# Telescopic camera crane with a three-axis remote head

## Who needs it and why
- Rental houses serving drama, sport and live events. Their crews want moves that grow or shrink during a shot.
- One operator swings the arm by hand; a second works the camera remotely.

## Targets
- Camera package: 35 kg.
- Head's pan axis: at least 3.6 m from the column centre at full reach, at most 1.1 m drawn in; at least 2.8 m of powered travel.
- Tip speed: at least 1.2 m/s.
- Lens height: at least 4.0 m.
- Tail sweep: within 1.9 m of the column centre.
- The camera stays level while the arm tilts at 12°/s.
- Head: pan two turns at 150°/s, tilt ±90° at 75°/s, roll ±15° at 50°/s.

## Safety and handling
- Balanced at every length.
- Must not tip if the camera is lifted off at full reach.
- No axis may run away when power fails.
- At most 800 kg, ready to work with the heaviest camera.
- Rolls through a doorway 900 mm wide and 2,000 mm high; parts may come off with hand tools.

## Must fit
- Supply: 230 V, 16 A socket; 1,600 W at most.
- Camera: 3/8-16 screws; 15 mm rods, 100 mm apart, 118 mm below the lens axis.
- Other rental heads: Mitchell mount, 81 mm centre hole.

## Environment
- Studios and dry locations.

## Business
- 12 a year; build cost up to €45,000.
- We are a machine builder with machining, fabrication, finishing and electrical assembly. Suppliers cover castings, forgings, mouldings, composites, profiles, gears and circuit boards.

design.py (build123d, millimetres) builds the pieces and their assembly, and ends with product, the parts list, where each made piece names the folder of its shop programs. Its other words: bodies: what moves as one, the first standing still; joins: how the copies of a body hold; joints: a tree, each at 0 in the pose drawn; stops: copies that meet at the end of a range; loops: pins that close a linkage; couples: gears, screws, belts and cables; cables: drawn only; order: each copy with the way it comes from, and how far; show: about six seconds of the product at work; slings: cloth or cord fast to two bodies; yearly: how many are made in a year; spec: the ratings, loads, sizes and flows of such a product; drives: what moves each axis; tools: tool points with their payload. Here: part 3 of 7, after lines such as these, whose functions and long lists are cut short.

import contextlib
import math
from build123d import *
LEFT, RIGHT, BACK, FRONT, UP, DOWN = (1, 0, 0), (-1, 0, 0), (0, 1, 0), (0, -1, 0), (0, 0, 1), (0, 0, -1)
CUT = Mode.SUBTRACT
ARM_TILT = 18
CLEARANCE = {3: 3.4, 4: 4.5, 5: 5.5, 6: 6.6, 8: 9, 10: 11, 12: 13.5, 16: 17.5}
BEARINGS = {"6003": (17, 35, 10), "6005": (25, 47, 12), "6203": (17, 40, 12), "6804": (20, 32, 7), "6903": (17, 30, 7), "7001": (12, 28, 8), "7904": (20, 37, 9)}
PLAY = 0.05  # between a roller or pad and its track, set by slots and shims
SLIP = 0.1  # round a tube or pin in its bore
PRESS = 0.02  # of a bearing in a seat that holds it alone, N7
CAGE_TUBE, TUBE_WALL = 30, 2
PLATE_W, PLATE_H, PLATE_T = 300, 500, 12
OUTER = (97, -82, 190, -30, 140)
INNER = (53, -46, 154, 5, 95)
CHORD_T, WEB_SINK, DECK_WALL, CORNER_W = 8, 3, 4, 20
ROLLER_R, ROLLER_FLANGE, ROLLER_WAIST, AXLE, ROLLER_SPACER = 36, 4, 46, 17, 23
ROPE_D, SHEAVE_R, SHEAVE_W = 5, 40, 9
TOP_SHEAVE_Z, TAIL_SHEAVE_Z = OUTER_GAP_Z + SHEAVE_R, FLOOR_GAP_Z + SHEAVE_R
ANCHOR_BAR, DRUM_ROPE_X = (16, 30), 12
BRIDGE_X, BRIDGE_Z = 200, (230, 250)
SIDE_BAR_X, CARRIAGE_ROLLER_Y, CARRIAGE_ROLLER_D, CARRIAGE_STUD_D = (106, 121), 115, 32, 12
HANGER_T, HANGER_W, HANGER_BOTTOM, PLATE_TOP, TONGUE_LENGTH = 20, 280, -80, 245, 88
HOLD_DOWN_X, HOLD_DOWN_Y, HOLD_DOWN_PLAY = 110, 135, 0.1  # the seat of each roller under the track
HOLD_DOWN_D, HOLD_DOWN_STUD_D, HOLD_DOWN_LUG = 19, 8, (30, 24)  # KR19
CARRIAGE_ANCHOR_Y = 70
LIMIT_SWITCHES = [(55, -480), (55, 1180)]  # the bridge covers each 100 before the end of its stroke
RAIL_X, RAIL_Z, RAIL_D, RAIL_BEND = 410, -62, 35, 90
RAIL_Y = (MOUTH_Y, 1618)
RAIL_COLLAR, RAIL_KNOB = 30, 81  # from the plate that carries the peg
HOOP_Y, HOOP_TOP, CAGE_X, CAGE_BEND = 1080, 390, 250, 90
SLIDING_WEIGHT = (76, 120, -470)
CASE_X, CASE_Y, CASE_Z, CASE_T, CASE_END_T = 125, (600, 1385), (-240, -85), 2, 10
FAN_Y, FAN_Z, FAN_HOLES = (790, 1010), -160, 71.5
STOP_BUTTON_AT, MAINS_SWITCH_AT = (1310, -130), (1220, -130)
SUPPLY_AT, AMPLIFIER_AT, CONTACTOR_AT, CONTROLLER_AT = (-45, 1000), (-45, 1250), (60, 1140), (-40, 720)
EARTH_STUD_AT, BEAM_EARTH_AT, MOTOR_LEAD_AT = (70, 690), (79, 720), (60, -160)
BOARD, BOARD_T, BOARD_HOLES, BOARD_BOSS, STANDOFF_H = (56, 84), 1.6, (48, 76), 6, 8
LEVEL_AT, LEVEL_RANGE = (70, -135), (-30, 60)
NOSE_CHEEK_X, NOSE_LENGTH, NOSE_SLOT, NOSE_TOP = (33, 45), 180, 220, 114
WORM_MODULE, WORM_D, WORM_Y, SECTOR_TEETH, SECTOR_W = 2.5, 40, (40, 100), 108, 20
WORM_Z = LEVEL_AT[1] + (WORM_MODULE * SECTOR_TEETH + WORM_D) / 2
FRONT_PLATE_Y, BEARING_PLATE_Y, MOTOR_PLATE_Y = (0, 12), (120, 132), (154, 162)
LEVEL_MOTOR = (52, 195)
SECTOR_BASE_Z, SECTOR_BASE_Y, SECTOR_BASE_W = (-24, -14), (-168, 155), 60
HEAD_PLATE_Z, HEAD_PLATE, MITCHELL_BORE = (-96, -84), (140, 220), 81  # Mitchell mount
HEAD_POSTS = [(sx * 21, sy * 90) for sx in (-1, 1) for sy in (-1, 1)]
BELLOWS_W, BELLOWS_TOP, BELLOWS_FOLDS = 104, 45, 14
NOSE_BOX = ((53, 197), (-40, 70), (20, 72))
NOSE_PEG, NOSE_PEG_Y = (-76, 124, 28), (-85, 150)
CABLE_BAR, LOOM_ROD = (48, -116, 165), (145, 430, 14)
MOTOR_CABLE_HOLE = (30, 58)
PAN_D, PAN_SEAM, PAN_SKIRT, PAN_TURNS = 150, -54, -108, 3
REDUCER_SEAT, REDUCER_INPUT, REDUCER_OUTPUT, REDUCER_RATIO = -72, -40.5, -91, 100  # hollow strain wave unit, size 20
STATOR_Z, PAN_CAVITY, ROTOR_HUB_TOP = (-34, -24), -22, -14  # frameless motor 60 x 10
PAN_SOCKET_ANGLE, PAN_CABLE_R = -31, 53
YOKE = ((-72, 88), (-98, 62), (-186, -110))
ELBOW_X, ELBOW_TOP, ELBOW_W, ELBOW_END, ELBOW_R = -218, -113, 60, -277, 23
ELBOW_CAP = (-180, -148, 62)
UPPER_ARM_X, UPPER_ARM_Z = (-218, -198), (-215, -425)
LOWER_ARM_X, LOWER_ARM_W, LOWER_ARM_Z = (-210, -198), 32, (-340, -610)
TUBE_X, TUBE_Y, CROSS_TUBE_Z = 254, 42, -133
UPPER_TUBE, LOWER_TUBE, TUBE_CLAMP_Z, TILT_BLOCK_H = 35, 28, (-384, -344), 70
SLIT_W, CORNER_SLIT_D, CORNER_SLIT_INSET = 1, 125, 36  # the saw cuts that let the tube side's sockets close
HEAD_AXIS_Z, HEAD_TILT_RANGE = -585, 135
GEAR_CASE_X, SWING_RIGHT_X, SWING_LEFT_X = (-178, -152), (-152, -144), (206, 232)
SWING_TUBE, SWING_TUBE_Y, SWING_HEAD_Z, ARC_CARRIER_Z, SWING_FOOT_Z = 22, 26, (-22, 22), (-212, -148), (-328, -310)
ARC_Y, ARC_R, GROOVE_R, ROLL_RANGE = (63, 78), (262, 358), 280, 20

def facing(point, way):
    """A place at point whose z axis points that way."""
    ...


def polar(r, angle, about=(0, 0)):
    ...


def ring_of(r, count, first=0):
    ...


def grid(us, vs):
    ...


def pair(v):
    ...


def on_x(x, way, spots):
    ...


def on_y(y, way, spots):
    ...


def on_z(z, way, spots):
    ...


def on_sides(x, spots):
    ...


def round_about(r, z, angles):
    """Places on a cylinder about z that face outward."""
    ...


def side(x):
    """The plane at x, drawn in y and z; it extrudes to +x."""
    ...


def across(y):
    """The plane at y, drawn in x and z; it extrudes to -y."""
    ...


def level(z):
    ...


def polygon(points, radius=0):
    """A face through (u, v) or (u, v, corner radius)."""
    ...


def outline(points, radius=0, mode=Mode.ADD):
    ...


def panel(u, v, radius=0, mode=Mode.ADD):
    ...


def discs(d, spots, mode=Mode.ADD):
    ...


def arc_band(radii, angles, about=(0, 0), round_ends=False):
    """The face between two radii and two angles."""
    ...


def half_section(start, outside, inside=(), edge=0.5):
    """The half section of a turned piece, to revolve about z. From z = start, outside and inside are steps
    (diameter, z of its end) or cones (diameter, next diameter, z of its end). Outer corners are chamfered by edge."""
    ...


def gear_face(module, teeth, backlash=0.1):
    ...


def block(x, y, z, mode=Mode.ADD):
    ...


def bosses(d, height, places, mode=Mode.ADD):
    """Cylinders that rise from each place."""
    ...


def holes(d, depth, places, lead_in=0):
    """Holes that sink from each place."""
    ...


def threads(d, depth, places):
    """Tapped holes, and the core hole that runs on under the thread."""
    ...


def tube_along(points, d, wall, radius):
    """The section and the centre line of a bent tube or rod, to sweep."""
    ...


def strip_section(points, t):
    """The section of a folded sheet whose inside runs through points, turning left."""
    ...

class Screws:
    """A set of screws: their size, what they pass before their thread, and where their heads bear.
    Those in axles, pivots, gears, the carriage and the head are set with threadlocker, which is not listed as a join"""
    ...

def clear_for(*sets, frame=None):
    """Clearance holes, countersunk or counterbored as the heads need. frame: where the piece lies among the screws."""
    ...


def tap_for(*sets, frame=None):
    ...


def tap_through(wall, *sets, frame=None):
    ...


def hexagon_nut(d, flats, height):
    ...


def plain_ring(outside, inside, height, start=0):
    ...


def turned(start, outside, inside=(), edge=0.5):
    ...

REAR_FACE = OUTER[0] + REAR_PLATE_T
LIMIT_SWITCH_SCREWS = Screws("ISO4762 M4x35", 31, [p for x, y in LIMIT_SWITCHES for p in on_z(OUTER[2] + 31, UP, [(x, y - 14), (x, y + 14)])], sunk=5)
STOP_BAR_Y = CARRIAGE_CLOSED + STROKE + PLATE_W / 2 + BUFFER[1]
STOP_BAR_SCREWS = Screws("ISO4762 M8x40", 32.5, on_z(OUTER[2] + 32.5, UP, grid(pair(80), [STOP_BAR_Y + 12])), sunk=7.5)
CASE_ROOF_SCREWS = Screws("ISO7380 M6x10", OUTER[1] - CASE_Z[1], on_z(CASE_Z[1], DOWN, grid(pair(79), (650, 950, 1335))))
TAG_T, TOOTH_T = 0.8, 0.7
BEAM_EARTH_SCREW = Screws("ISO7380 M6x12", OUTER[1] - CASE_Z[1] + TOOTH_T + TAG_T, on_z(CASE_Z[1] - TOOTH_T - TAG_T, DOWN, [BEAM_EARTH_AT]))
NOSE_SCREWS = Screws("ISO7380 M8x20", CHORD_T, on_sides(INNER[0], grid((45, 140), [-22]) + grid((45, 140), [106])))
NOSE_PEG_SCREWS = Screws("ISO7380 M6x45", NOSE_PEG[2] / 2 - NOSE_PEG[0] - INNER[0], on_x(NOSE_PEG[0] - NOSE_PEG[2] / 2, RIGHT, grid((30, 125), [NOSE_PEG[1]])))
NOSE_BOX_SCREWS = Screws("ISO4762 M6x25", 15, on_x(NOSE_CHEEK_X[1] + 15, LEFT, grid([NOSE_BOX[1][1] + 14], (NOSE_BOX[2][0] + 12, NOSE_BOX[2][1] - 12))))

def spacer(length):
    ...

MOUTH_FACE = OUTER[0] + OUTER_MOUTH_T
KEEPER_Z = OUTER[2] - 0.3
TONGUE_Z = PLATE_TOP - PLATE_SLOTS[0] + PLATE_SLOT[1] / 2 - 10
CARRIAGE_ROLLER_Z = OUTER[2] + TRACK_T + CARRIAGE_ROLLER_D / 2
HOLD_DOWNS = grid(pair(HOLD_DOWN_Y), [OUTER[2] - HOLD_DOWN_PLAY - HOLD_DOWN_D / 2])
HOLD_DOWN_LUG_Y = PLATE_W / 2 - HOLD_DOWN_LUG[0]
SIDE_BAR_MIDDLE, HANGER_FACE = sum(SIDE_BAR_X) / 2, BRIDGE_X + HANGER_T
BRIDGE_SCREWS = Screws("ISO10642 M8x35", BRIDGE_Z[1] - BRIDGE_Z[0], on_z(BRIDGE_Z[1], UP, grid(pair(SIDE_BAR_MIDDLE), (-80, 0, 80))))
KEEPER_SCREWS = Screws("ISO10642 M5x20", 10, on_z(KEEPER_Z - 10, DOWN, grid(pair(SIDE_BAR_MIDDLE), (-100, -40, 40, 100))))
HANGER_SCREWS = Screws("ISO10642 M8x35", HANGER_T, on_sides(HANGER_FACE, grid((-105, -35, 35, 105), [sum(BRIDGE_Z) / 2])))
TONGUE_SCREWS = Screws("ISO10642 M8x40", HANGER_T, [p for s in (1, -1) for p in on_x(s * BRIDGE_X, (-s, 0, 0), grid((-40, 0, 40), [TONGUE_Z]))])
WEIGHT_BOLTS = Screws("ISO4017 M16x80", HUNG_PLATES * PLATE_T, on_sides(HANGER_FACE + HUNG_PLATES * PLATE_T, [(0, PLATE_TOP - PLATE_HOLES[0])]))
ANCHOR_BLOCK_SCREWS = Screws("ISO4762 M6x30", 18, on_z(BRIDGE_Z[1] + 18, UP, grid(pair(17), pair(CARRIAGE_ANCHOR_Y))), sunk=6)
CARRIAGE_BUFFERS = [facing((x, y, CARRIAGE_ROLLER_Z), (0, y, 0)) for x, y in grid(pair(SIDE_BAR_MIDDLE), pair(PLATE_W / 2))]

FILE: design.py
def make_bridge():
    with BuildPart() as bridge:
        with BuildSketch(level(BRIDGE_Z[0])):
            panel(pair(BRIDGE_X), pair(PLATE_W / 2), 4)
        extrude(amount=BRIDGE_Z[1] - BRIDGE_Z[0])
        clear_for(BRIDGE_SCREWS)
        tap_for(HANGER_SCREWS)
        tap_through(BRIDGE_Z[1] - BRIDGE_Z[0], ANCHOR_BLOCK_SCREWS)
    return bridge.part


def make_side_bar():
    foot = KEEPER_Z - HOLD_DOWN_LUG[1]
    half = [(HOLD_DOWN_LUG_Y, KEEPER_Z, 2), (HOLD_DOWN_LUG_Y, foot, 4), (PLATE_W / 2, foot, 4), (PLATE_W / 2, BRIDGE_Z[0], 0)]
    with BuildPart() as bar:
        with BuildSketch(side(SIDE_BAR_X[0])):
            outline(half + [(-y, z, r) for y, z, r in half[::-1]])
        extrude(amount=SIDE_BAR_X[1] - SIDE_BAR_X[0])
        holes(HOLD_DOWN_D + 2, HOLD_DOWN_X - SIDE_BAR_X[0], on_x(SIDE_BAR_X[0], RIGHT, HOLD_DOWNS))
        holes(HOLD_DOWN_STUD_D, SIDE_BAR_X[1] - SIDE_BAR_X[0], on_x(SIDE_BAR_X[1], LEFT, HOLD_DOWNS))
        holes(CARRIAGE_STUD_D, SIDE_BAR_X[1] - SIDE_BAR_X[0], on_x(SIDE_BAR_X[1], LEFT, grid(pair(CARRIAGE_ROLLER_Y), [CARRIAGE_ROLLER_Z])))
        tap_for(BRIDGE_SCREWS, KEEPER_SCREWS)
        threads(6, 12, CARRIAGE_BUFFERS)
    return bar.part


def make_keeper():
    """It guides the carriage along the beam's side, and runs clear of the track."""
    with BuildPart() as keeper:
        block((OUTER[0] + 0.3, SIDE_BAR_X[1]), pair(HOLD_DOWN_LUG_Y - 3), (KEEPER_Z - 10, KEEPER_Z))
        clear_for(KEEPER_SCREWS)
    return keeper.part


def cam_follower_stud(d, width, stud_d, length):
    return turned(-width - 1, [(0.7 * d, -width - 0.4), (stud_d + 1, -0.6), (0.65 * d, 0), (stud_d, length)], edge=0.2)


def cam_follower_ring(d, width, stud_d):
    return turned(-width - 1, [(d, -1)], [(0.7 * d + 0.2, -width - 0.35), (stud_d + 1.1, -1)], edge=0.3)


def make_carriage_roller_stud():
    return cam_follower_stud(CARRIAGE_ROLLER_D, 14, CARRIAGE_STUD_D, 25)


def make_carriage_roller():
    return cam_follower_ring(CARRIAGE_ROLLER_D, 14, CARRIAGE_STUD_D)


def make_hold_down_stud():
    return cam_follower_stud(HOLD_DOWN_D, 11, HOLD_DOWN_STUD_D, 20)


def make_hold_down_roller():
    """It runs under the track's edge, and keeps the carriage from rearing on a steep arm."""
    return cam_follower_ring(HOLD_DOWN_D, 10.8, HOLD_DOWN_STUD_D)


def make_hanger():
    """The carriage with its plates weighs as much as the middle beam and twice the inner beam with head and camera."""
    with BuildPart() as hanger:
        with BuildSketch(side(BRIDGE_X)):
            outline([(-HANGER_W / 2, BRIDGE_Z[1], 2), (-HANGER_W / 2, HANGER_BOTTOM, 20), (HANGER_W / 2, HANGER_BOTTOM, 20), (HANGER_W / 2, BRIDGE_Z[1], 2)])
        extrude(amount=HANGER_T)
        clear_for(HANGER_SCREWS, TONGUE_SCREWS)
        tap_through(HANGER_T, WEIGHT_BOLTS)
    return hanger.part


def make_tongue():
    with BuildPart() as tongue:
        with BuildSketch(level(TONGUE_Z - 10)):
            outline([(HANGER_FACE, -54), (HANGER_FACE + TONGUE_LENGTH, -54, 12), (HANGER_FACE + TONGUE_LENGTH, 54, 12), (HANGER_FACE, 54)])
        extrude(amount=20)
        tap_for(TONGUE_SCREWS)
    return tongue.part


def make_anchor_block():
    with BuildPart() as piece:
        block(pair(25), pair(ANCHOR_BAR[0] / 2), (BRIDGE_Z[1], BRIDGE_Z[1] + 24))
        holes(CLEARANCE[8], ANCHOR_BAR[0], on_y(ANCHOR_BAR[0] / 2, BACK, [(0, TOP_SHEAVE_Z + SHEAVE_R)]))
        clear_for(ANCHOR_BLOCK_SCREWS, frame=Pos(0, CARRIAGE_ANCHOR_Y, 0))
    return piece.part


def make_stop_bar():
    with BuildPart() as bar:
        block(pair(SIDE_BAR_X[1]), (STOP_BAR_Y, STOP_BAR_Y + 24), (OUTER[2], BRIDGE_Z[0]))
        clear_for(STOP_BAR_SCREWS)
    return bar.part


def make_limit_switch():
    with BuildPart() as switch:
        with BuildSketch(level(OUTER[2])):
            RectangleRounded(40, 40, 4)
        extrude(amount=36)
        clear_for(LIMIT_SWITCH_SCREWS, frame=Pos(*LIMIT_SWITCHES[0]))
    return switch.part


# ======================================================================== Handrails and cage

RAIL_LINE = [(MOUTH_FACE + RAIL_COLLAR, RAIL_Y[0], 0), (RAIL_X, RAIL_Y[0], 0), (RAIL_X, RAIL_Y[1], 0), (REAR_FACE + RAIL_COLLAR, RAIL_Y[1], 0)]
RAIL_KNOBS = [(MOUTH_FACE + RAIL_KNOB, RAIL_Y[0]), (REAR_FACE + RAIL_KNOB, RAIL_Y[1])]
PLUG_Z = RAIL_Z + RAIL_D / 2
HOOP_LINE = [(-RAIL_X, HOOP_Y, PLUG_Z + 4), (-RAIL_X, HOOP_Y, HOOP_TOP), (RAIL_X, HOOP_Y, HOOP_TOP), (RAIL_X, HOOP_Y, PLUG_Z + 4)]
CAGE_LINE = [(0, HOOP_Y + CAGE_TUBE / 2 + 4, HOOP_TOP), (0, RAIL_Y[1], HOOP_TOP), (0, RAIL_Y[1], PLUG_Z + 4)]
CAGE_FEET = [(RAIL_X, HOOP_Y), (CAGE_X, RAIL_Y[1])]
CAGE_FOOT_BOLTS = Screws("ISO7380 M10x55", RAIL_D, on_z(RAIL_Z - RAIL_D / 2, DOWN, [(s * x, y) for s in (1, -1) for x, y in CAGE_FEET]))
CAGE_TOP_BOLTS = Screws("ISO7380 M10x55", CAGE_TUBE, on_y(HOOP_Y - CAGE_TUBE / 2, FRONT, grid(pair(CAGE_X), [HOOP_TOP])))


def make_rail_peg():
    with BuildPart() as peg:
        revolve(half_section(0, [(RAIL_D, RAIL_COLLAR), (RAIL_D - 2 * TUBE_WALL - 0.4, RAIL_KNOB + 20)], edge=1), Axis.Z)
        threads(10, 24, on_z(0, DOWN, [(0, 0)]))
        holes(10, RAIL_D, on_y(RAIL_D / 2, BACK, [(0, RAIL_KNOB)]))
    return peg.part


def make_handrail():
    with BuildPart() as rail:
        sweep(*tube_along(RAIL_LINE, RAIL_D, TUBE_WALL, RAIL_BEND))
        holes(CLEARANCE[10], RAIL_D, on_z(RAIL_D / 2, UP, RAIL_KNOBS + CAGE_FEET))
    return rail.part


def make_hoop():
    with BuildPart() as hoop:
        sweep(*tube_along(HOOP_LINE, CAGE_TUBE, TUBE_WALL, CAGE_BEND))
        clear_for(CAGE_TOP_BOLTS)
    return hoop.part


def make_cage_tube():
    with BuildPart() as tube:
        sweep(*tube_along(CAGE_LINE, CAGE_TUBE, TUBE_WALL, CAGE_BEND))
    return tube.part


def make_sliding_weight():
    d, length = SLIDING_WEIGHT[:2]
    with BuildPart() as weight:
        revolve(half_section(-length / 2, [(d, length / 2)], [(RAIL_D + 5, length / 2)], edge=2), Axis.Z)
        holes(10, d / 2, on_y(d / 2, BACK, [(0, 0)]))
    return weight.part


# ======================================================================== Electronics case

CASE_FLOOR, CASE_INSIDE = CASE_Z[0] + CASE_T, CASE_X - CASE_T
CASE_ENDS = (CASE_Y[0] + CASE_END_T / 2, CASE_Y[1] - CASE_END_T / 2)
CASE_SECTION = [(-CASE_INSIDE, CASE_Z[1]), (-CASE_INSIDE, CASE_FLOOR), (CASE_INSIDE, CASE_FLOOR), (CASE_INSIDE, CASE_Z[1])]
TRAY_SCREWS = Screws("ISO7380 M4x10", CASE_T, on_sides(CASE_X, grid(CASE_ENDS, (-215, -115))))
CASE_TOP_SCREWS = Screws("ISO7380 M5x12", OUTER[1] - CASE_Z[1], on_z(OUTER[1], UP, grid(pair(110), CASE_ENDS)))
FAN_SCREWS = Screws("ISO7380 M4x12", CASE_T, [p for y in FAN_Y for p in on_x(CASE_X, LEFT, [(y + u, FAN_Z + v) for u, v in grid(pair(FAN_HOLES / 2), pair(FAN_HOLES / 2))])])
CONTROLLER = Pos(*CONTROLLER_AT, CASE_Z[0] + STANDOFF_H)
CASE_HANDLE_AT, SWITCH_CABLE_HOLE = (1190, -205), (110, 1355)
CASE_HANDLE_SCREWS = Screws("ISO7380 M6x12", CASE_T, on_x(CASE_INSIDE, RIGHT, [(CASE_HANDLE_AT[0] + y, CASE_HANDLE_AT[1]) for y in pair(50)]))
CASE_SOCKETS = on_y(CASE_Y[0], FRONT, grid((-80, 40, 90), [-135]) + grid((40, 90), [-195]))
BOARD_SPOTS = grid(pair(BOARD_HOLES[0] / 2), pair(BOARD_HOLES[1] / 2))
BOARD_SCREWS = Screws("ISO7380 M3x6", BOARD_T, on_z(BOARD_T, UP, BOARD_SPOTS))
STANDOFFS = [(CONTROLLER_AT[0] + x, CONTROLLER_AT[1] + y) for x, y in BOARD_SPOTS]


def floor_screws(at, spots):
    return Screws("ISO7380 M4x6", CASE_T, on_z(CASE_Z[0], DOWN, [(at[0] + x, at[1] + y) for x, y in spots]))


SUPPLY_SCREWS = floor_screws(SUPPLY_AT, grid(pair(25), pair(75)))
AMPLIFIER_SCREWS = floor_screws(AMPLIFIER_AT, grid(pair(55), pair(70)))
CONTACTOR_SCREWS = floor_screws(CONTACTOR_AT, [(-17, -30), (17, 30)])
EARTH_STUD = Screws("ISO7380 M6x20", CASE_T, on_z(CASE_Z[0], DOWN, [EARTH_STUD_AT]))
EARTH_TAGS = [Pos(*EARTH_STUD_AT, CASE_FLOOR + TOOTH_T + k * (TAG_T + 5.2)) * Rot(0, 0, 180 * (k + 1)) for k in range(2)]
BEAM_EARTH_TAG = facing((*BEAM_EARTH_AT, CASE_Z[1] - TOOTH_T), DOWN)


def make_case_roof():
    with BuildPart() as roof:
        block(pair(CASE_X), CASE_Y, (CASE_Z[1], OUTER[1]))
        clear_for(CASE_ROOF_SCREWS, CASE_TOP_SCREWS, BEAM_EARTH_SCREW)
        holes(14, 3, on_z(OUTER[1], UP, [SWITCH_CABLE_HOLE]))
    return roof.part


def case_end(sockets):
    with BuildPart() as end:
        with BuildSketch(across(CASE_Y[0] + CASE_END_T)):
            outline([(x, z, 1.5 * CASE_T if z == CASE_FLOOR else 0) for x, z in CASE_SECTION])
            if not sockets:
                discs(14, [MOTOR_LEAD_AT], CUT)
        extrude(amount=CASE_END_T)
        tap_for(TRAY_SCREWS, CASE_TOP_SCREWS)
        if sockets:
            holes(16, CASE_END_T, sockets)
    return end.part


def make_case_front():
    return case_end(CASE_SOCKETS)


def make_case_back():
    return case_end([])


def make_case_tray():
    with BuildPart() as tray:
        extrude(across(CASE_Y[1]) * strip_section(CASE_SECTION, CASE_T), CASE_Y[1] - CASE_Y[0], dir=FRONT)
        with BuildSketch(side(0)):  # air comes in through the fans, and leaves opposite
            add([arc_band((r, r + 6), (a + 160 / r + 8, a + 112 - 160 / r), (y, FAN_Z), round_ends=True) for y in FAN_Y for r in (12, 22, 32) for a in (-30, 90, 210)])
        extrude(amount=CASE_X, both=True, mode=CUT)
        holes(22.5, CASE_T, on_x(CASE_X, LEFT, [STOP_BUTTON_AT, MAINS_SWITCH_AT]))
        holes(4.2, CASE_T, on_z(CASE_FLOOR, UP, STANDOFFS))
        clear_for(TRAY_SCREWS, FAN_SCREWS, CASE_HANDLE_SCREWS, SUPPLY_SCREWS, AMPLIFIER_SCREWS, CONTACTOR_SCREWS, EARTH_STUD)
    return tray.part


def make_tooth_washer():
    """It bites through the anodising."""
    return plain_ring(11, 6.4, TOOTH_T)


def make_earth_tag():
    with BuildPart() as tag:
        with BuildSketch():
            Circle(5.5)
            panel(pair(2.5), (0, 12))
            Circle(3.2, mode=CUT)
        extrude(amount=TAG_T)
        bosses(5, 10, [facing((0, 9, 2.7), BACK)])
    return tag.part


def cased_unit(size, screws, at):
    with BuildPart() as unit:
        block(pair(size[0] / 2), pair(size[1] / 2), (0, size[2]))
        chamfer(unit.edges().filter_by(Axis.Y), 1.5)
        block(pair(size[0] / 2 - 6), (-size[1] / 2, -size[1] / 2 + 12), (size[2] / 2, size[2]), CUT)  # terminals
        tap_for(screws, frame=Pos(*at, CASE_FLOOR))
    return unit.part


def make_power_supply():
    return cased_unit((127, 250, 41), SUPPLY_SCREWS, SUPPLY_AT)


def make_servo_amplifier():
    return cased_unit((130, 160, 65), AMPLIFIER_SCREWS, AMPLIFIER_AT)


def make_contactor():
    return cased_unit((45, 77, 86), CONTACTOR_SCREWS, CONTACTOR_AT)


def make_fan():
    with BuildPart() as fan:
        with BuildSketch():
            RectangleRounded(80, 80, 4)
            Circle(38, mode=CUT)
            Circle(15)
            with PolarLocations(26, 7):
                Rectangle(26, 9, rotation=20)
            discs(4, grid(pair(FAN_HOLES / 2), pair(FAN_HOLES / 2)), CUT)
        extrude(amount=25)
    return fan.part


def make_stop_button():
    return turned(-55, [(21.5, -12), (22, 0), (29, 6), (20, 16), (40, 24), (40, 26, 30)], edge=0.5)


def make_mains_switch():
    with BuildPart() as switch:
        revolve(half_section(-55, [(21.5, -12), (22, 0), (30, 8), (24, 12)]), Axis.Z)
        block(pair(3), pair(12), (12, 26))
    return switch.part


def make_panel_nut():
    return hexagon_nut(22, 27, 5)


def make_standoff():
    return plain_ring(4.2, 3, STANDOFF_H)


def make_servo_board():
    with BuildPart() as board:
        with BuildSketch():
            Rectangle(*BOARD)
            discs(3.2, BOARD_SPOTS, CUT)
        extrude(amount=BOARD_T)
    return board.part

# ======================================================================== Nose leveller

LEVELLED = Pos(0, *LEVEL_AT) * Rot(ARM_TILT, 0, 0)
LEVEL_MOTOR_BOSS, LEVEL_SHAFT, LEVEL_SHAFT_LENGTH, WORM_END_D, SECTOR_BACKLASH = 32, 12, 32, 20, 0.15
WORM_LEAD = math.pi * WORM_MODULE
WORM_TIP_D, WORM_CHAMFER = WORM_D + 2 * WORM_MODULE, (33, 4)  # both ends of the thread are chamfered to under its root, at this diameter and length
NOSE_INSIDE, LEVEL_MOTOR_BELLY = NOSE_CHEEK_X[0], WORM_Z - LEVEL_MOTOR[0] / 2
NOSE_PLATE_SCREWS = Screws("ISO10642 M4x20", NOSE_CHEEK_X[1] - NOSE_INSIDE, on_sides(NOSE_CHEEK_X[1], grid([sum(FRONT_PLATE_Y) / 2], (8, 55, 100))
                                                                                     + grid((sum(BEARING_PLATE_Y) / 2, sum(MOTOR_PLATE_Y) / 2), (5, 48))))
LEVEL_MOTOR_SCREWS = Screws("ISO10642 M5x16", MOTOR_PLATE_Y[1] - MOTOR_PLATE_Y[0], on_y(MOTOR_PLATE_Y[0], FRONT, [polar(20, 45 + 90 * k, (0, WORM_Z)) for k in range(4)]))
WORM_SET_SCREWS = Screws("ISO4026 M5x5", 0, on_z(WORM_Z + WORM_END_D / 2, UP, grid([0], (137, 146))))
ON_WORM, AT_LEVEL_MOTOR = facing((0, 0, WORM_Z), BACK), facing((0, MOTOR_PLATE_Y[1], WORM_Z), FRONT)
SECTOR_SCREWS = Screws("ISO10642 M8x25", SECTOR_BASE_Z[1] - SECTOR_BASE_Z[0], on_z(SECTOR_BASE_Z[0], DOWN, grid([0], (-115, -45, 45, 115))))
POST_TOP_SCREWS = Screws("ISO7380 M8x25", SECTOR_BASE_Z[1] - SECTOR_BASE_Z[0], on_z(SECTOR_BASE_Z[1], UP, HEAD_POSTS))
POST_FOOT_SCREWS = Screws("ISO10642 M8x25", HEAD_PLATE_Z[1] - HEAD_PLATE_Z[0], on_z(HEAD_PLATE_Z[0], DOWN, HEAD_POSTS))
HEAD_SCREWS = Screws("ISO4762 M6x25", HEAD_PLATE_Z[1] - HEAD_PLATE_Z[0], on_z(HEAD_PLATE_Z[1], UP, ring_of(65, 4, 45)))
INCLINOMETER_AT = (50, 85)
INCLINOMETER_SCREWS = Screws("ISO4762 M4x25", 14, on_z(HEAD_PLATE_Z[1] + 14, UP, [(INCLINOMETER_AT[0], INCLINOMETER_AT[1] + y) for y in pair(14)]))
CABLE_BAR_SCREW = Screws("ISO10642 M8x25", NOSE_CHEEK_X[1] - NOSE_INSIDE, on_x(NOSE_INSIDE, RIGHT, [CABLE_BAR[:2]]))
CABLE_CLIP_SCREW = Screws("ISO7380 M6x12", 0, on_y(CABLE_BAR[0] - 10, FRONT, [(NOSE_CHEEK_X[1] + CABLE_BAR[2] - 14, CABLE_BAR[1])]))
NOSE_BOX_FLOOR = NOSE_BOX[2][0] + 6

NOSE_BOARD = Pos(125, 28, NOSE_BOX_FLOOR + BOARD_BOSS) * Rot(0, 0, 90)
NOSE_LID_SCREWS = Screws("ISO10642 M3x8", 2, on_z(NOSE_BOX[2][1], UP, grid((NOSE_BOX[0][0] + 6, NOSE_BOX[0][1] - 6), (NOSE_BOX[1][0] + 6, NOSE_BOX[1][1] - 6))))
NOSE_TOGGLES = on_y(NOSE_BOX[1][0], FRONT, grid((90, 106, 122, 138), [38]))
NOSE_BUTTON = on_y(NOSE_BOX[1][0], FRONT, [(74, 57)])
NOSE_SOCKETS = on_z(NOSE_BOX[2][0], DOWN, grid((116, 146), [-9]))


def nose_cheek(sign):
    y, z = LEVEL_AT
    with BuildPart() as cheek:
        with BuildSketch(side(NOSE_INSIDE if sign > 0 else -NOSE_CHEEK_X[1])):
            outline([(0, NOSE_TOP), (0, -70, 20), (y - 32, z - 26, 24), (y + 28, z - 26, 24), (NOSE_LENGTH, -50, 10), (NOSE_LENGTH, NOSE_TOP, 4)])
            discs(26, [LEVEL_AT], CUT)
        extrude(amount=NOSE_CHEEK_X[1] - NOSE_INSIDE)
        holes(BEARINGS["6903"][1] - PRESS, BEARINGS["6903"][2], on_sides(NOSE_CHEEK_X[1], [LEVEL_AT]), lead_in=0.5)
        holes(10, 12, on_x(NOSE_CHEEK_X[1], LEFT, [MOTOR_CABLE_HOLE]))
        clear_for(NOSE_PLATE_SCREWS, CABLE_BAR_SCREW)
        tap_through(NOSE_CHEEK_X[1] - NOSE_INSIDE, NOSE_SCREWS, NOSE_BOX_SCREWS)
    return cheek.part


def make_left_nose_cheek():
    return nose_cheek(1)


def make_right_nose_cheek():
    return nose_cheek(-1)


def nose_plate(y, z, hole, seat=None):
    with BuildPart() as plate:
        block(pair(NOSE_INSIDE), y, z)
        holes(hole, y[1] - y[0], on_y(y[1], BACK, [(0, WORM_Z)]))
        if seat:
            holes(*BEARINGS[seat[0]][1:], on_y(*seat[1:], [(0, WORM_Z)]), lead_in=0.5)
        else:
            clear_for(LEVEL_MOTOR_SCREWS)
        tap_for(NOSE_PLATE_SCREWS)
    return plate.part


def make_nose_front_plate():
    return nose_plate(FRONT_PLATE_Y, (-3, NOSE_TOP), 22, ("7001", FRONT_PLATE_Y[1], BACK))


def make_worm_bearing_plate():
    return nose_plate(BEARING_PLATE_Y, (-3, 58), 32, ("7904", BEARING_PLATE_Y[0], FRONT))


def make_level_motor_plate():
    return nose_plate(MOTOR_PLATE_Y, (LEVEL_MOTOR_BELLY, 58), LEVEL_MOTOR_BOSS)


def worm_groove():
    """Where the groove passes the worm's +x side, and its section there: radius and half width at root and tip."""
    step = 360 / SECTOR_TEETH
    tooth = LEVEL_AT[0] + math.radians((90 - ARM_TILT) % step) * WORM_MODULE * SECTOR_TEETH / 2  # the sector's tooth under the worm
    half = lambda r: WORM_LEAD / 4 + 0.08 + (r - WORM_D / 2) * math.tan(math.radians(20))
    return tooth - WORM_LEAD / 4, [(r, half(r)) for r in (WORM_D / 2 - 1.25 * WORM_MODULE, WORM_D / 2 + WORM_MODULE + 0.5)]


def worm_blank():
    d, length = WORM_CHAMFER
    threaded = [(d, WORM_TIP_D, WORM_Y[0] + length), (WORM_TIP_D, WORM_Y[1] - length), (WORM_TIP_D, d, WORM_Y[1])]
    with BuildPart() as blank:
        revolve(half_section(FRONT_PLATE_Y[1] - BEARINGS["7001"][2], [(12, FRONT_PLATE_Y[1]), (16, WORM_Y[0]), *threaded, (24, BEARING_PLATE_Y[0]), (WORM_END_D, MOTOR_PLATE_Y[0] - 2)],
                             [(0, MOTOR_PLATE_Y[1] - LEVEL_SHAFT_LENGTH - 2), (LEVEL_SHAFT, MOTOR_PLATE_Y[0] - 2)]), Axis.Z)
    return blank.part


def make_worm():
    """Two angular contact bearings, face to face, take its thrust. The foil shim that sets their end play is not drawn"""
    z, ((root, root_half), (tip, tip_half)) = worm_groove()
    section = Plane.XZ * polygon([(root, z - root_half), (tip, z - tip_half), (tip, z + tip_half), (root, z + root_half)])
    turn = Solid.sweep(section, Wire([Edge.make_helix(WORM_LEAD, WORM_LEAD, WORM_D / 2, center=(0, 0, z))]), is_frenet=True)
    with BuildPart() as worm:
        add(worm_blank())
        holes(5, WORM_END_D / 2, WORM_SET_SCREWS.seen_from(ON_WORM))
        for k in range(math.floor((WORM_Y[0] - z) / WORM_LEAD) - 1, math.ceil((WORM_Y[1] - z) / WORM_LEAD) + 1):
            add(Pos(0, 0, k * WORM_LEAD) * turn, mode=CUT)
    return worm.part


def gear_motor(d, length, boss, shaft, screws, frame):
    with BuildPart() as motor:
        revolve(half_section(-length, [(d - 4, 18 - length), (d - 0.6, -0.38 * length), (d, 0), (boss, 2)], [(0, -12), (shaft + 0.2, 2)]), Axis.Z)
        tap_for(screws, frame=frame)
    return motor.part


def make_level_motor():
    return gear_motor(*LEVEL_MOTOR, LEVEL_MOTOR_BOSS, LEVEL_SHAFT, LEVEL_MOTOR_SCREWS, AT_LEVEL_MOTOR)


def make_level_motor_shaft():
    with BuildPart() as shaft:
        revolve(half_section(-11.9, [(LEVEL_SHAFT, LEVEL_SHAFT_LENGTH)]), Axis.Z)
        block(pair(6), (5, 6), (8, LEVEL_SHAFT_LENGTH), CUT)
    return shaft.part


def make_worm_sector():
    with BuildPart() as sector:
        with BuildSketch(side(-SECTOR_W / 2)):
            add(gear_face(WORM_MODULE, SECTOR_TEETH, SECTOR_BACKLASH))
            panel(pair(150), (-150, SECTOR_BASE_Z[1]), mode=CUT)
            for a in (32, 90, 148):
                outline([polar(30, a), polar(118, a - 24), polar(118, a), polar(118, a + 24)], 10, CUT)
            Circle(AXLE / 2, mode=CUT)
        extrude(amount=SECTOR_W)
        tap_for(SECTOR_SCREWS)
    return sector.part


def make_level_spacer():
    return spacer(NOSE_CHEEK_X[1] - BEARINGS["6903"][2] - SECTOR_W / 2)


def make_sector_base():
    half = [(BELLOWS_W / 2, SECTOR_BASE_Y[0], 2), (BELLOWS_W / 2, -96, 2), (SECTOR_BASE_W / 2, -96, 5), (SECTOR_BASE_W / 2, SECTOR_BASE_Y[1], 2)]
    with BuildPart() as base:
        with BuildSketch(level(SECTOR_BASE_Z[0])):
            outline(half + [(-x, y, r) for x, y, r in half[::-1]])
        extrude(amount=SECTOR_BASE_Z[1] - SECTOR_BASE_Z[0])
        clear_for(SECTOR_SCREWS, POST_TOP_SCREWS)
    return base.part


def make_head_post():
    with BuildPart() as post:
        revolve(half_section(HEAD_PLATE_Z[1], [(18, SECTOR_BASE_Z[0])]), Axis.Z)
        tap_for(POST_TOP_SCREWS, POST_FOOT_SCREWS, frame=Pos(*HEAD_POSTS[0]))
    return post.part


def make_head_plate():
    with BuildPart() as plate:
        with BuildSketch(level(HEAD_PLATE_Z[0])):
            RectangleRounded(*HEAD_PLATE, 8)
            Circle(MITCHELL_BORE / 2, mode=CUT)
        extrude(amount=HEAD_PLATE_Z[1] - HEAD_PLATE_Z[0])
        clear_for(POST_FOOT_SCREWS, HEAD_SCREWS)
        tap_through(HEAD_PLATE_Z[1] - HEAD_PLATE_Z[0], INCLINOMETER_SCREWS)
    return plate.part


def make_inclinometer():
    with BuildPart() as sensor:
        with BuildSketch(level(HEAD_PLATE_Z[1])), Locations(INCLINOMETER_AT):
            RectangleRounded(28, 40, 3)
        extrude(amount=14)
        clear_for(INCLINOMETER_SCREWS)
    return sensor.part


def bellows(first, last, width, folds, fold):
    """Pleats in a fan about the level axis. first, last: the crest's y and z, the angle of the side walls, and their depth."""
    (r0, a0), (r1, a1) = [(math.dist(end[:2], LEVEL_AT), math.degrees(math.atan2(end[1] - LEVEL_AT[1], end[0] - LEVEL_AT[0])) % 360) for end in (first, last)]
    sections = []
    for k in range(2 * folds + 1):
        t, sunk = k / (2 * folds), fold * (k % 2)
        between = lambda a, b: a + (b - a) * t
        plane = Plane((0, *polar(between(r0, r1), between(a0, a1), LEVEL_AT)), x_dir=LEFT, z_dir=(0, *polar(1, between(first[2], last[2]) + 90)))
        w, depth = width / 2 - sunk, between(first[3], last[3])
        sections.append(plane * polygon([(-w, depth), (-w, sunk), (w, sunk), (w, depth), (w - 1.5, depth), (w - 1.5, sunk + 1.5), (1.5 - w, sunk + 1.5), (1.5 - w, depth)]))
    with BuildPart() as pleats:
        loft(sections, ruled=True)
    return pleats.part


def on_sector_base(y):
    return tuple((LEVELLED * Pos(0, y, SECTOR_BASE_Z[1])).position)[1:]


def make_front_bellows():
    return bellows((0, BELLOWS_TOP, 270, 46), (*on_sector_base(SECTOR_BASE_Y[0]), 360 + ARM_TILT, 68), BELLOWS_W, BELLOWS_FOLDS, 8)


def make_rear_bellows():
    return bellows((*on_sector_base(SECTOR_BASE_Y[1]), 180 + ARM_TILT, 35), (MOTOR_PLATE_Y[1], LEVEL_MOTOR_BELLY, 180, 10), SECTOR_BASE_W - 4, 7, 5)


def make_nose_peg():
    with BuildPart() as peg:
        revolve(half_section(NOSE_PEG_Y[0], [(NOSE_PEG[2], NOSE_PEG_Y[1])], edge=1), Axis.Z)
        threads(10, 28, on_z(NOSE_PEG_Y[0], DOWN, [(0, 0)]))
        holes(CLEARANCE[6], NOSE_PEG[2], NOSE_PEG_SCREWS.seen_from(facing((NOSE_PEG[0], 0, NOSE_PEG[1]), BACK)))
    return peg.part


def make_peg_spacer():
    return plain_ring(13, 7, -NOSE_PEG[0] - NOSE_PEG[2] / 2 - INNER[0])


def make_cable_bar():
    with BuildPart() as bar:
        revolve(half_section(NOSE_CHEEK_X[1], [(20, NOSE_CHEEK_X[1] + CABLE_BAR[2])], edge=1), Axis.Z)
        tap_for(CABLE_BAR_SCREW, frame=facing((0, *CABLE_BAR[:2]), LEFT))
        tap_through(20, CABLE_CLIP_SCREW, frame=facing((0, *CABLE_BAR[:2]), LEFT))
        holes(LOOM_ROD[2], 20, on_x(10, LEFT, [(0, LOOM_ROD[0])]))
    return bar.part


def make_loom_rod():
    """The loom is tied to it, and so hangs clear of the head."""
    return turned(CABLE_BAR[0] - 10, [(LOOM_ROD[2] - 0.06, LOOM_ROD[1])], edge=1)


def make_nose_box():
    (x0, x1), (y0, y1), (z0, z1) = NOSE_BOX
    web = INNER[0] - WEB_SINK
    with BuildPart() as box:
        with BuildSketch(level(z0)):
            outline([(x0, y0, 3), (x1, y0, 3), (x1, y1, 3), (web + 10, y1, 7), (web + 10, y1 + 26, 1), (web, y1 + 26), (web, 10), (x0, 0)])
        extrude(amount=z1 - z0 - 2)
        with BuildSketch(level(NOSE_BOX_FLOOR)):
            outline([(x0 + 3, y0 + 22), (x0 + 12, y0 + 13), (x0 + 12, y0 + 3), (x1 - 12, y0 + 3), (x1 - 12, y0 + 13), (x1 - 3, y0 + 22),
                     (x1 - 3, y1 - 22), (x1 - 12, y1 - 13), (x1 - 12, y1 - 3), (x0 + 12, y1 - 3), (x0 + 12, y1 - 13), (x0 + 3, y1 - 22)], 5.5)
        extrude(amount=z1 - z0, mode=CUT)
        bosses(7, BOARD_BOSS, [NOSE_BOARD * Pos(x, y, -BOARD_BOSS) for x, y in BOARD_SPOTS])
        threads(3, 6, [NOSE_BOARD * Pos(x, y, 0) for x, y in BOARD_SPOTS])
        clear_for(NOSE_BOX_SCREWS)
        tap_for(NOSE_LID_SCREWS)
        holes(6, 4, NOSE_TOGGLES)
        holes(12, 4, NOSE_BUTTON)
        holes(16, 6, NOSE_SOCKETS)
        holes(10, 7, on_x(web, RIGHT, [MOTOR_CABLE_HOLE]))
    return box.part


def make_nose_box_lid():
    with BuildPart() as lid:
        with BuildSketch(level(NOSE_BOX[2][1] - 2)):
            panel(*NOSE_BOX[:2], 3)
        extrude(amount=2)
        clear_for(NOSE_LID_SCREWS)
    return lid.part


def make_toggle_switch():
    with BuildPart() as switch:
        with BuildSketch():
            RegularPolygon(4, 6, major_radius=False)
        extrude(amount=1.6)
        revolve(half_section(-16, [(5, -4), (6, 5), (2.6, 3.2, 14)], edge=0.2), Axis.Z)
    return switch.part


def make_level_button():
    return turned(-16, [(10.5, -4), (12, 0), (15, 2), (11, 6)], edge=0.4)

# ======================================================================== Head: pan drum

UNDER_PLATE = Pos(0, 0, HEAD_PLATE_Z[0])
SLEEVE_SCREWS = Screws("ISO7380 M4x10", 3, round_about(PAN_D / 2, PAN_SEAM + 12, [90 * k + a for k in range(4) for a in pair(9)]))
REDUCER_SCREWS = Screws("ISO4762 M3x16", 8, on_z(REDUCER_SEAT - 8, DOWN, ring_of(42, 12)))
ROTOR_SCREWS = Screws("ISO4762 M3x30", ROTOR_HUB_TOP - REDUCER_INPUT - 1, on_z(ROTOR_HUB_TOP - 1, UP, ring_of(13.75, 6)))
READ_HEAD_SCREWS = Screws("ISO4762 M3x12", 7, on_z(PAN_CAVITY + 7, UP, grid([-39], pair(7))))
AT_PAN_SOCKET = Rot(0, 0, PAN_SOCKET_ANGLE)
SOCKET_BOX_SCREWS = Screws("ISO4762 M4x35", 28, [AT_PAN_SOCKET * p for p in on_x(PAN_D / 2 + 25.5, LEFT, grid(pair(17), [PAN_SKIRT + 10]))], sunk=11.5)
PAN_SOCKETS = [AT_PAN_SOCKET * p for p in on_z(PAN_SEAM - 4, UP, grid([PAN_D / 2 + 20], pair(11.5)))]
PAN_CABLE_Z = PAN_SKIRT + 22


def make_pan_housing():
    with BuildPart() as housing:
        revolve(half_section(PAN_SKIRT, [(PAN_D, PAN_SEAM), (PAN_D - 6.1, 0)],
                             [(PAN_D - 14, REDUCER_SEAT), (74, REDUCER_SEAT + 27), (58.4, STATOR_Z[0]), (60.05, PAN_CAVITY), (116, 0)], edge=0.3), Axis.Z)
        tap_for(HEAD_SCREWS, frame=UNDER_PLATE)
        tap_for(SLEEVE_SCREWS, REDUCER_SCREWS, READ_HEAD_SCREWS)
        holes(4, 38, SOCKET_BOX_SCREWS.places)
        holes(10, PAN_CAVITY - REDUCER_SEAT, on_z(PAN_CAVITY, UP, [polar(PAN_CABLE_R, PAN_SOCKET_ANGLE)]))
        holes(14, 10, round_about(PAN_D / 2, PAN_CABLE_Z, [PAN_SOCKET_ANGLE]))
    return housing.part


def make_drum_sleeve():
    with BuildPart() as sleeve:
        revolve(half_section(PAN_SEAM, [(PAN_D, 0)], [(PAN_D - 6, 0)]), Axis.Z)
        holes(CLEARANCE[4], 4, SLEEVE_SCREWS.places)
    return sleeve.part


def make_socket_box():
    with BuildPart() as box:
        with BuildSketch(level(PAN_SKIRT)):
            panel((60, PAN_D / 2 + 37), pair(24), 3)
            Circle(PAN_D / 2, mode=CUT)
        extrude(amount=PAN_SEAM - 4 - PAN_SKIRT)
        clear_for(SOCKET_BOX_SCREWS, frame=AT_PAN_SOCKET)
        for d, depth in ((16, 11), (15, 16)):  # M16 x 1
            holes(d, depth, [AT_PAN_SOCKET.inverse() * p for p in PAN_SOCKETS])
        with BuildSketch(side(PAN_D / 2 + 28)), Locations((0, PAN_CABLE_Z + 3)):
            RectangleRounded(38, 22, 6)
        extrude(amount=-40, mode=CUT)
    return box.part


def make_reducer_housing():
    with BuildPart() as housing:
        revolve(half_section(REDUCER_OUTPUT + 1, [(74, REDUCER_SEAT - 8), (95, REDUCER_SEAT), (74, REDUCER_SEAT + 25.5)], [(62.9, REDUCER_SEAT - 2), (26.9, REDUCER_SEAT + 25.5)]), Axis.Z)
        holes(3.5, 8, REDUCER_SCREWS.places)
    return housing.part


def make_reducer_output():
    with BuildPart() as output:
        revolve(half_section(REDUCER_OUTPUT, [(62, REDUCER_SEAT - 2.3)], [(31, REDUCER_OUTPUT + 1), (26.9, REDUCER_SEAT - 2.3)], edge=0.3), Axis.Z)
        tap_for(YOKE_SCREWS)
    return output.part


def make_wave_generator():
    with BuildPart() as shaft:
        revolve(half_section(REDUCER_OUTPUT - 1, [(26, REDUCER_SEAT + 25.9), (34, REDUCER_INPUT)], [(21, REDUCER_INPUT)], edge=0.3), Axis.Z)
        holes(3, 5.4, ROTOR_SCREWS.thread_mouths())
    return shaft.part


def make_pan_stator():
    return turned(STATOR_Z[0] - 4.5, [(56.4, STATOR_Z[0]), (60, STATOR_Z[1]), (56.4, STATOR_Z[1] + 4.5)], [(45.6, STATOR_Z[0]), (43, STATOR_Z[1]), (45.6, STATOR_Z[1] + 4.5)], edge=0.3)


def make_pan_rotor():
    return plain_ring(41.8, 33, STATOR_Z[1] - STATOR_Z[0] + 4, STATOR_Z[0] - 2)


def make_rotor_hub():
    with BuildPart() as hub:
        revolve(half_section(REDUCER_INPUT - 2, [(38, STATOR_Z[0] - 2), (32.97, ROTOR_HUB_TOP - 1)], [(34.05, REDUCER_INPUT), (21.5, ROTOR_HUB_TOP - 1)], edge=0.3), Axis.Z)
        clear_for(ROTOR_SCREWS)
    return hub.part


def make_encoder_ring():
    return plain_ring(62, 33, 3, ROTOR_HUB_TOP - 4)


def make_encoder_read_head():
    with BuildPart() as head:
        block((-45, -31.5), pair(11), (PAN_CAVITY, PAN_CAVITY + 7))
        clear_for(READ_HEAD_SCREWS)
    return head.part


# ======================================================================== Head: yoke

YOKE_ROOF, YOKE_LID_Z = YOKE[2][1] - 10, YOKE[2][0] + 3
YOKE_SCREWS = Screws("ISO4762 M4x35", REDUCER_OUTPUT - YOKE_ROOF, on_z(YOKE_ROOF, DOWN, ring_of(23, 8)))
YOKE_LID_SCREWS = Screws("ISO10642 M4x10", 3, on_z(YOKE[2][0], DOWN, grid((YOKE[0][0] + 5, YOKE[0][1] - 8), (YOKE[1][0] + 8, YOKE[1][1] - 8))))
YOKE_BOARDS = [(-30, 10), (29, 10)]
YOKE_STANDOFFS = [(x + u, y + v) for x, y in YOKE_BOARDS for u, v in BOARD_SPOTS]
YOKE_BOARD_PLACES = [Pos(*spot, YOKE[2][0] + STANDOFF_H) for spot in YOKE_BOARDS]
PAN_DRIVE_AT = (-20, -62)
PAN_DRIVE_SCREWS = Screws("ISO10642 M3x8", 3, on_z(YOKE[2][0], DOWN, [(PAN_DRIVE_AT[0] + x, PAN_DRIVE_AT[1]) for x in pair(22)]))
YOKE_SOCKET = on_x(YOKE[0][1], LEFT, [(-72, -162)])
FLANGE_X = (YOKE[0][0] - 12, YOKE[0][0])
FLANGE_SCREWS = Screws("ISO4762 M6x16", 6, on_x(YOKE[0][0] - 6, RIGHT, grid(pair(39), (-124, -148, -172))), sunk=6)
ELBOW_SCREWS = Screws("ISO10642 M8x30", 12, on_x(YOKE[0][0], LEFT, grid(pair(17), (-128, -168))))
LAP_SCREWS = Screws("ISO4762 M6x30", 20, on_x(UPPER_ARM_X[1] + 20, LEFT, grid(pair(9), (-230, -262))))
ELBOW_COVER_SCREWS = Screws("ISO7380 M4x8", 2, on_z(ELBOW_TOP + 2, UP, grid([-152], pair(24))) + on_x(ELBOW_X - 2, RIGHT, grid(pair(24), (-150, -200)) + grid(pair(20), (-226, -265))))
ARM_SCREWS = Screws("ISO7380 M8x20", LOWER_ARM_X[0] - UPPER_ARM_X[0], on_x(UPPER_ARM_X[0], RIGHT, grid([0], (-362, -408))))
SUN_TANG, YOKE_SPIGOT_D, ELBOW_BORE, SWING_STUB_D = (15, 3), 30, 40, 20
SLIP_RING_D, SLIP_RING_Z = 22, (-142, -102)
TANG_SET_SCREW = Screws("ISO4026 M6x16", 0, on_z(HEAD_AXIS_Z - SUN_TANG[0] / 2 - 16, DOWN, [(sum(LOWER_ARM_X) / 2, 0)]))
CROSS_TUBE_X = (YOKE[0][1] - 24, TUBE_X - 20)
UPPER_TUBE_Z = (CROSS_TUBE_Z - 25, TUBE_CLAMP_Z[1] - 25)
YOKE_TUBE_SCREWS = Screws("ISO10642 M5x45", YOKE[2][1] - CROSS_TUBE_Z - LOWER_TUBE / 2, on_z(YOKE[2][1], UP, grid([YOKE[0][1] - 12], pair(TUBE_Y))))
CORNER_PINS = Screws("ISO7380 M5x45", 22, on_y(-22, FRONT, [(TUBE_X - 32, CROSS_TUBE_Z), (TUBE_X, CROSS_TUBE_Z - 41)]))
CORNER_SLIT_AT = (TUBE_X - CORNER_SLIT_INSET, CROSS_TUBE_Z - CORNER_SLIT_INSET)


def block_screws(size, x, end, tube_y, d, heights):
    """They pin a block to both its tubes, from its ends."""
    return Screws(size, end - tube_y + d / 2, [facing((x, s * end, z), (0, s, 0)) for s in (-1, 1) for z in heights])


SWING_TUBE_X = sum(SWING_LEFT_X) / 2
CLAMP_SCREWS = block_screws("ISO7380 M5x50", TUBE_X, TUBE_Y + 22, TUBE_Y, UPPER_TUBE, [TUBE_CLAMP_Z[1] - 12])
TILT_BLOCK_SCREWS = block_screws("ISO7380 M5x45", TUBE_X, TUBE_Y + 22, TUBE_Y, LOWER_TUBE, (HEAD_AXIS_Z - 25, HEAD_AXIS_Z + 25))
SWING_HEAD_SCREWS = block_screws("ISO7380 M5x35", SWING_TUBE_X, SWING_TUBE_Y + 16, SWING_TUBE_Y, SWING_TUBE, [SWING_HEAD_Z[0] + 7])
ARC_CARRIER_SCREWS = block_screws("ISO4762 M5x70", SWING_TUBE_X, ARC_Y[1], SWING_TUBE_Y, SWING_TUBE, [sum(ARC_CARRIER_Z) / 2])
SWING_FOOT_SCREWS = block_screws("ISO7380 M5x35", SWING_TUBE_X, SWING_TUBE_Y + 16, SWING_TUBE_Y, SWING_TUBE, [sum(SWING_FOOT_Z) / 2])


def make_yoke_spigot():
    with BuildPart() as spigot:
        revolve(half_section(YOKE_ROOF + 1, [(YOKE_SPIGOT_D, YOKE[2][1]), (62, REDUCER_OUTPUT)], [(SLIP_RING_D + 0.1, SLIP_RING_Z[1]), (19.1, REDUCER_OUTPUT - 3), (28, REDUCER_OUTPUT)]), Axis.Z)
        clear_for(YOKE_SCREWS)
    return spigot.part


def make_cable_liner():
    return plain_ring(19, 17, ROTOR_HUB_TOP - SLIP_RING_Z[1] - 1, SLIP_RING_Z[1] + 1)


def make_slip_ring():
    """Its rotor, inside, stands still with the leads from the pan drum."""
    return turned(SLIP_RING_Z[0], [(SLIP_RING_D, SLIP_RING_Z[1])])


def make_bore_cap():
    """It keeps rain and dust out of the pan drum."""
    return turned(HEAD_PLATE_Z[1] - 8, [(MITCHELL_BORE, HEAD_PLATE_Z[1]), (88, HEAD_PLATE_Z[1] + 2)], [(MITCHELL_BORE - 4, HEAD_PLATE_Z[1]), (0, HEAD_PLATE_Z[1] + 2)])


def make_yoke_box():
    (x0, x1), (y0, y1), (z0, z1) = YOKE
    with BuildPart() as box:
        with BuildSketch(level(YOKE_LID_Z)):
            panel((x0, x1), (y0, y1), 3)
        extrude(amount=z1 - YOKE_LID_Z)
        with BuildSketch(level(YOKE_LID_Z)):
            panel((x0 + 10, x1 - 26), (y0 + 4, y1 - 4), 10)
        extrude(amount=YOKE_ROOF - YOKE_LID_Z, mode=CUT)
        holes(YOKE_SPIGOT_D + PLAY, z1 - YOKE_ROOF, on_z(z1, UP, [(0, 0)]))
        holes(LOWER_TUBE + SLIP, 24, on_x(x1, LEFT, grid(pair(TUBE_Y), [CROSS_TUBE_Z])), lead_in=0.5)
        clear_for(YOKE_SCREWS, YOKE_TUBE_SCREWS)
        holes(CLEARANCE[YOKE_TUBE_SCREWS.d], YOKE_TUBE_SCREWS.length + 1, YOKE_TUBE_SCREWS.places)
        tap_for(YOKE_LID_SCREWS)
        tap_through(10, FLANGE_SCREWS)
        holes(16, 26, YOKE_SOCKET)
    return box.part


def make_yoke_lid():
    with BuildPart() as lid:
        with BuildSketch(level(YOKE[2][0])):
            panel(*YOKE[:2], 3)
        extrude(amount=3)
        holes(4.2, 3, on_z(YOKE_LID_Z, UP, YOKE_STANDOFFS))
        clear_for(YOKE_LID_SCREWS, PAN_DRIVE_SCREWS)
    return lid.part


def make_pan_drive():
    with BuildPart() as drive:
        with BuildSketch(level(YOKE_LID_Z)), Locations(PAN_DRIVE_AT):
            RectangleRounded(55, 36, 3)
        extrude(amount=20)
        tap_for(PAN_DRIVE_SCREWS)
    return drive.part


def make_elbow_flange():
    with BuildPart() as flange:
        with BuildSketch(side(FLANGE_X[0])):
            panel(pair(48), (YOKE_LID_Z, ELBOW_TOP), 4)
        extrude(amount=FLANGE_X[1] - FLANGE_X[0])
        clear_for(FLANGE_SCREWS, ELBOW_SCREWS)
    return flange.part


def make_elbow():
    leg = UPPER_ARM_X[1] + 20
    with BuildPart() as elbow:
        with BuildSketch(across(ELBOW_W / 2)):
            outline([(FLANGE_X[0], ELBOW_TOP), (ELBOW_X, ELBOW_TOP, ELBOW_R), (ELBOW_X, UPPER_ARM_Z[0] + 9), (UPPER_ARM_X[1], UPPER_ARM_Z[0] + 9, 9), (UPPER_ARM_X[1], ELBOW_END),
                     (leg, ELBOW_END, 4), (leg, -215, 20), (leg + 28, YOKE_LID_Z, 20), (FLANGE_X[0], YOKE_LID_Z)])
            discs(ELBOW_BORE, [ELBOW_CAP[:2]], CUT)
        extrude(amount=ELBOW_W)
        clear_for(LAP_SCREWS)
        tap_for(ELBOW_SCREWS, ELBOW_COVER_SCREWS)
    return elbow.part


def make_elbow_cap():
    return turned(-8, [(ELBOW_BORE + 0.04, 0), (ELBOW_CAP[2], 12)], [(34, 6), (0, 12)], edge=1)


def elbow_cover_width(z):
    return 38 if z > -160 else 38 + (z + 160) * (38 - ELBOW_W / 2) / (-160 - ELBOW_END)


def elbow_cover_line(t):
    """Its section, so far out from the elbow."""
    return [(-140, ELBOW_TOP + t), (ELBOW_X - t, ELBOW_TOP + t, ELBOW_R + t), (ELBOW_X - t, ELBOW_END)]


def make_elbow_cover():
    edge = [(elbow_cover_width(z), z) for z in (ELBOW_END, -160, ELBOW_TOP + 2)]
    with BuildPart() as cover:
        extrude(across(38) * polygon(elbow_cover_line(CASE_T) + elbow_cover_line(0)[::-1]), 76, dir=FRONT)
        extrude(side(ELBOW_X - 2) * polygon(edge + [(-y, z) for y, z in edge[::-1]]), 90, dir=LEFT, mode=Mode.INTERSECT)
        clear_for(ELBOW_COVER_SCREWS)
    return cover.part


def make_upper_arm():
    top, end = UPPER_ARM_Z
    with BuildPart() as arm:
        with BuildSketch(side(UPPER_ARM_X[0])):
            outline([(-ELBOW_W / 2, top), (-ELBOW_W / 2, ELBOW_END), (-22, end), (22, end), (ELBOW_W / 2, ELBOW_END), (ELBOW_W / 2, top)])
        extrude(amount=UPPER_ARM_X[1] - UPPER_ARM_X[0])
        with BuildSketch(side(LOWER_ARM_X[0])):
            panel(pair(LOWER_ARM_W / 2 + 0.05), (end - 10, LOWER_ARM_Z[0] + 6), 5)
        extrude(amount=LOWER_ARM_X[1] - LOWER_ARM_X[0], mode=CUT)
        clear_for(ARM_SCREWS)
        tap_for(LAP_SCREWS, ELBOW_COVER_SCREWS)
    return arm.part


def make_lower_arm():
    with BuildPart() as arm:
        with BuildSketch(side(LOWER_ARM_X[0])):
            panel(pair(LOWER_ARM_W / 2), LOWER_ARM_Z[::-1], 4)
            with Locations((0, HEAD_AXIS_Z)):
                RectangleRounded(SUN_TANG[0] + 0.05, SUN_TANG[0] + 0.05, SUN_TANG[1], mode=CUT)
            discs(8, grid([0], [-362 - 46 * k for k in range(4)]), CUT)  # the arm is set to the camera's height
        extrude(amount=LOWER_ARM_X[1] - LOWER_ARM_X[0])
        holes(6, HEAD_AXIS_Z - LOWER_ARM_Z[1], on_z(LOWER_ARM_Z[1], DOWN, [(sum(LOWER_ARM_X) / 2, 0)]))  # its set screw takes the play out of the square
    return arm.part


def pinned_tube(d, wall, z, pins):
    with BuildPart() as tube:
        add(plain_ring(d, d - 2 * wall, abs(z[1] - z[0]), min(z)))
        holes(CLEARANCE[5], d, pins)
    return tube.part


def make_head_cross_tube():
    """Both its walls are tapped for the yoke's screw, which draws it up against the socket's roof."""
    r = LOWER_TUBE / 2
    with BuildPart() as tube:
        add(pinned_tube(LOWER_TUBE, 3, CROSS_TUBE_X, on_x(r, LEFT, [(0, TUBE_X - 32)])))
        holes(YOKE_TUBE_SCREWS.d, LOWER_TUBE, on_y(r, BACK, [(0, YOKE[0][1] - 12)]))
    return tube.part


def make_upper_tube():
    return pinned_tube(UPPER_TUBE, 3, UPPER_TUBE_Z, on_y(UPPER_TUBE / 2, BACK, grid([0], (CROSS_TUBE_Z - 41, TUBE_CLAMP_Z[1] - 12))))


def make_lower_tube():
    heights = (TUBE_CLAMP_Z[1] - 12, HEAD_AXIS_Z - 25, HEAD_AXIS_Z + 25)
    return pinned_tube(LOWER_TUBE, 2, (TUBE_CLAMP_Z[1] + 40, HEAD_AXIS_Z - TILT_BLOCK_H / 2), on_y(LOWER_TUBE / 2, BACK, grid([0], heights)))


def make_swing_tube():
    heights = [SWING_HEAD_Z[0] + 7, sum(SWING_FOOT_Z) / 2] + [sum(ARC_CARRIER_Z) / 2 - 30 * k for k in range(4)]  # the cradle is set to the camera's height
    return pinned_tube(SWING_TUBE, 2.5, (SWING_HEAD_Z[1], SWING_FOOT_Z[0]), on_y(SWING_TUBE / 2, BACK, grid([0], heights)))


def make_tube_corner():
    """It is slit to a hinge at its outer bend, so that its screws draw it shut on both tubes."""
    x, z = TUBE_X, CROSS_TUBE_Z
    with BuildPart() as corner:
        with BuildSketch(across(22)):
            outline([(x - 44, z + 22), (x + 22, z + 22, 38), (x + 22, z - 57), (x - 22, z - 57), (x - 22, z - 22, 6), (x - 44, z - 22)])
        extrude(amount=44)
        holes(LOWER_TUBE + SLIP, 24, on_x(x - 44, RIGHT, [(0, z)]), lead_in=0.5)
        holes(UPPER_TUBE + SLIP, 32, on_z(z - 57, DOWN, [(x, 0)]), lead_in=0.5)
        clear_for(CORNER_PINS)
        tap_through(22, CORNER_PINS)
        with BuildSketch(across(0)):
            discs(CORNER_SLIT_D, [CORNER_SLIT_AT])
        extrude(amount=SLIT_W / 2, both=True, mode=CUT)
    return corner.part
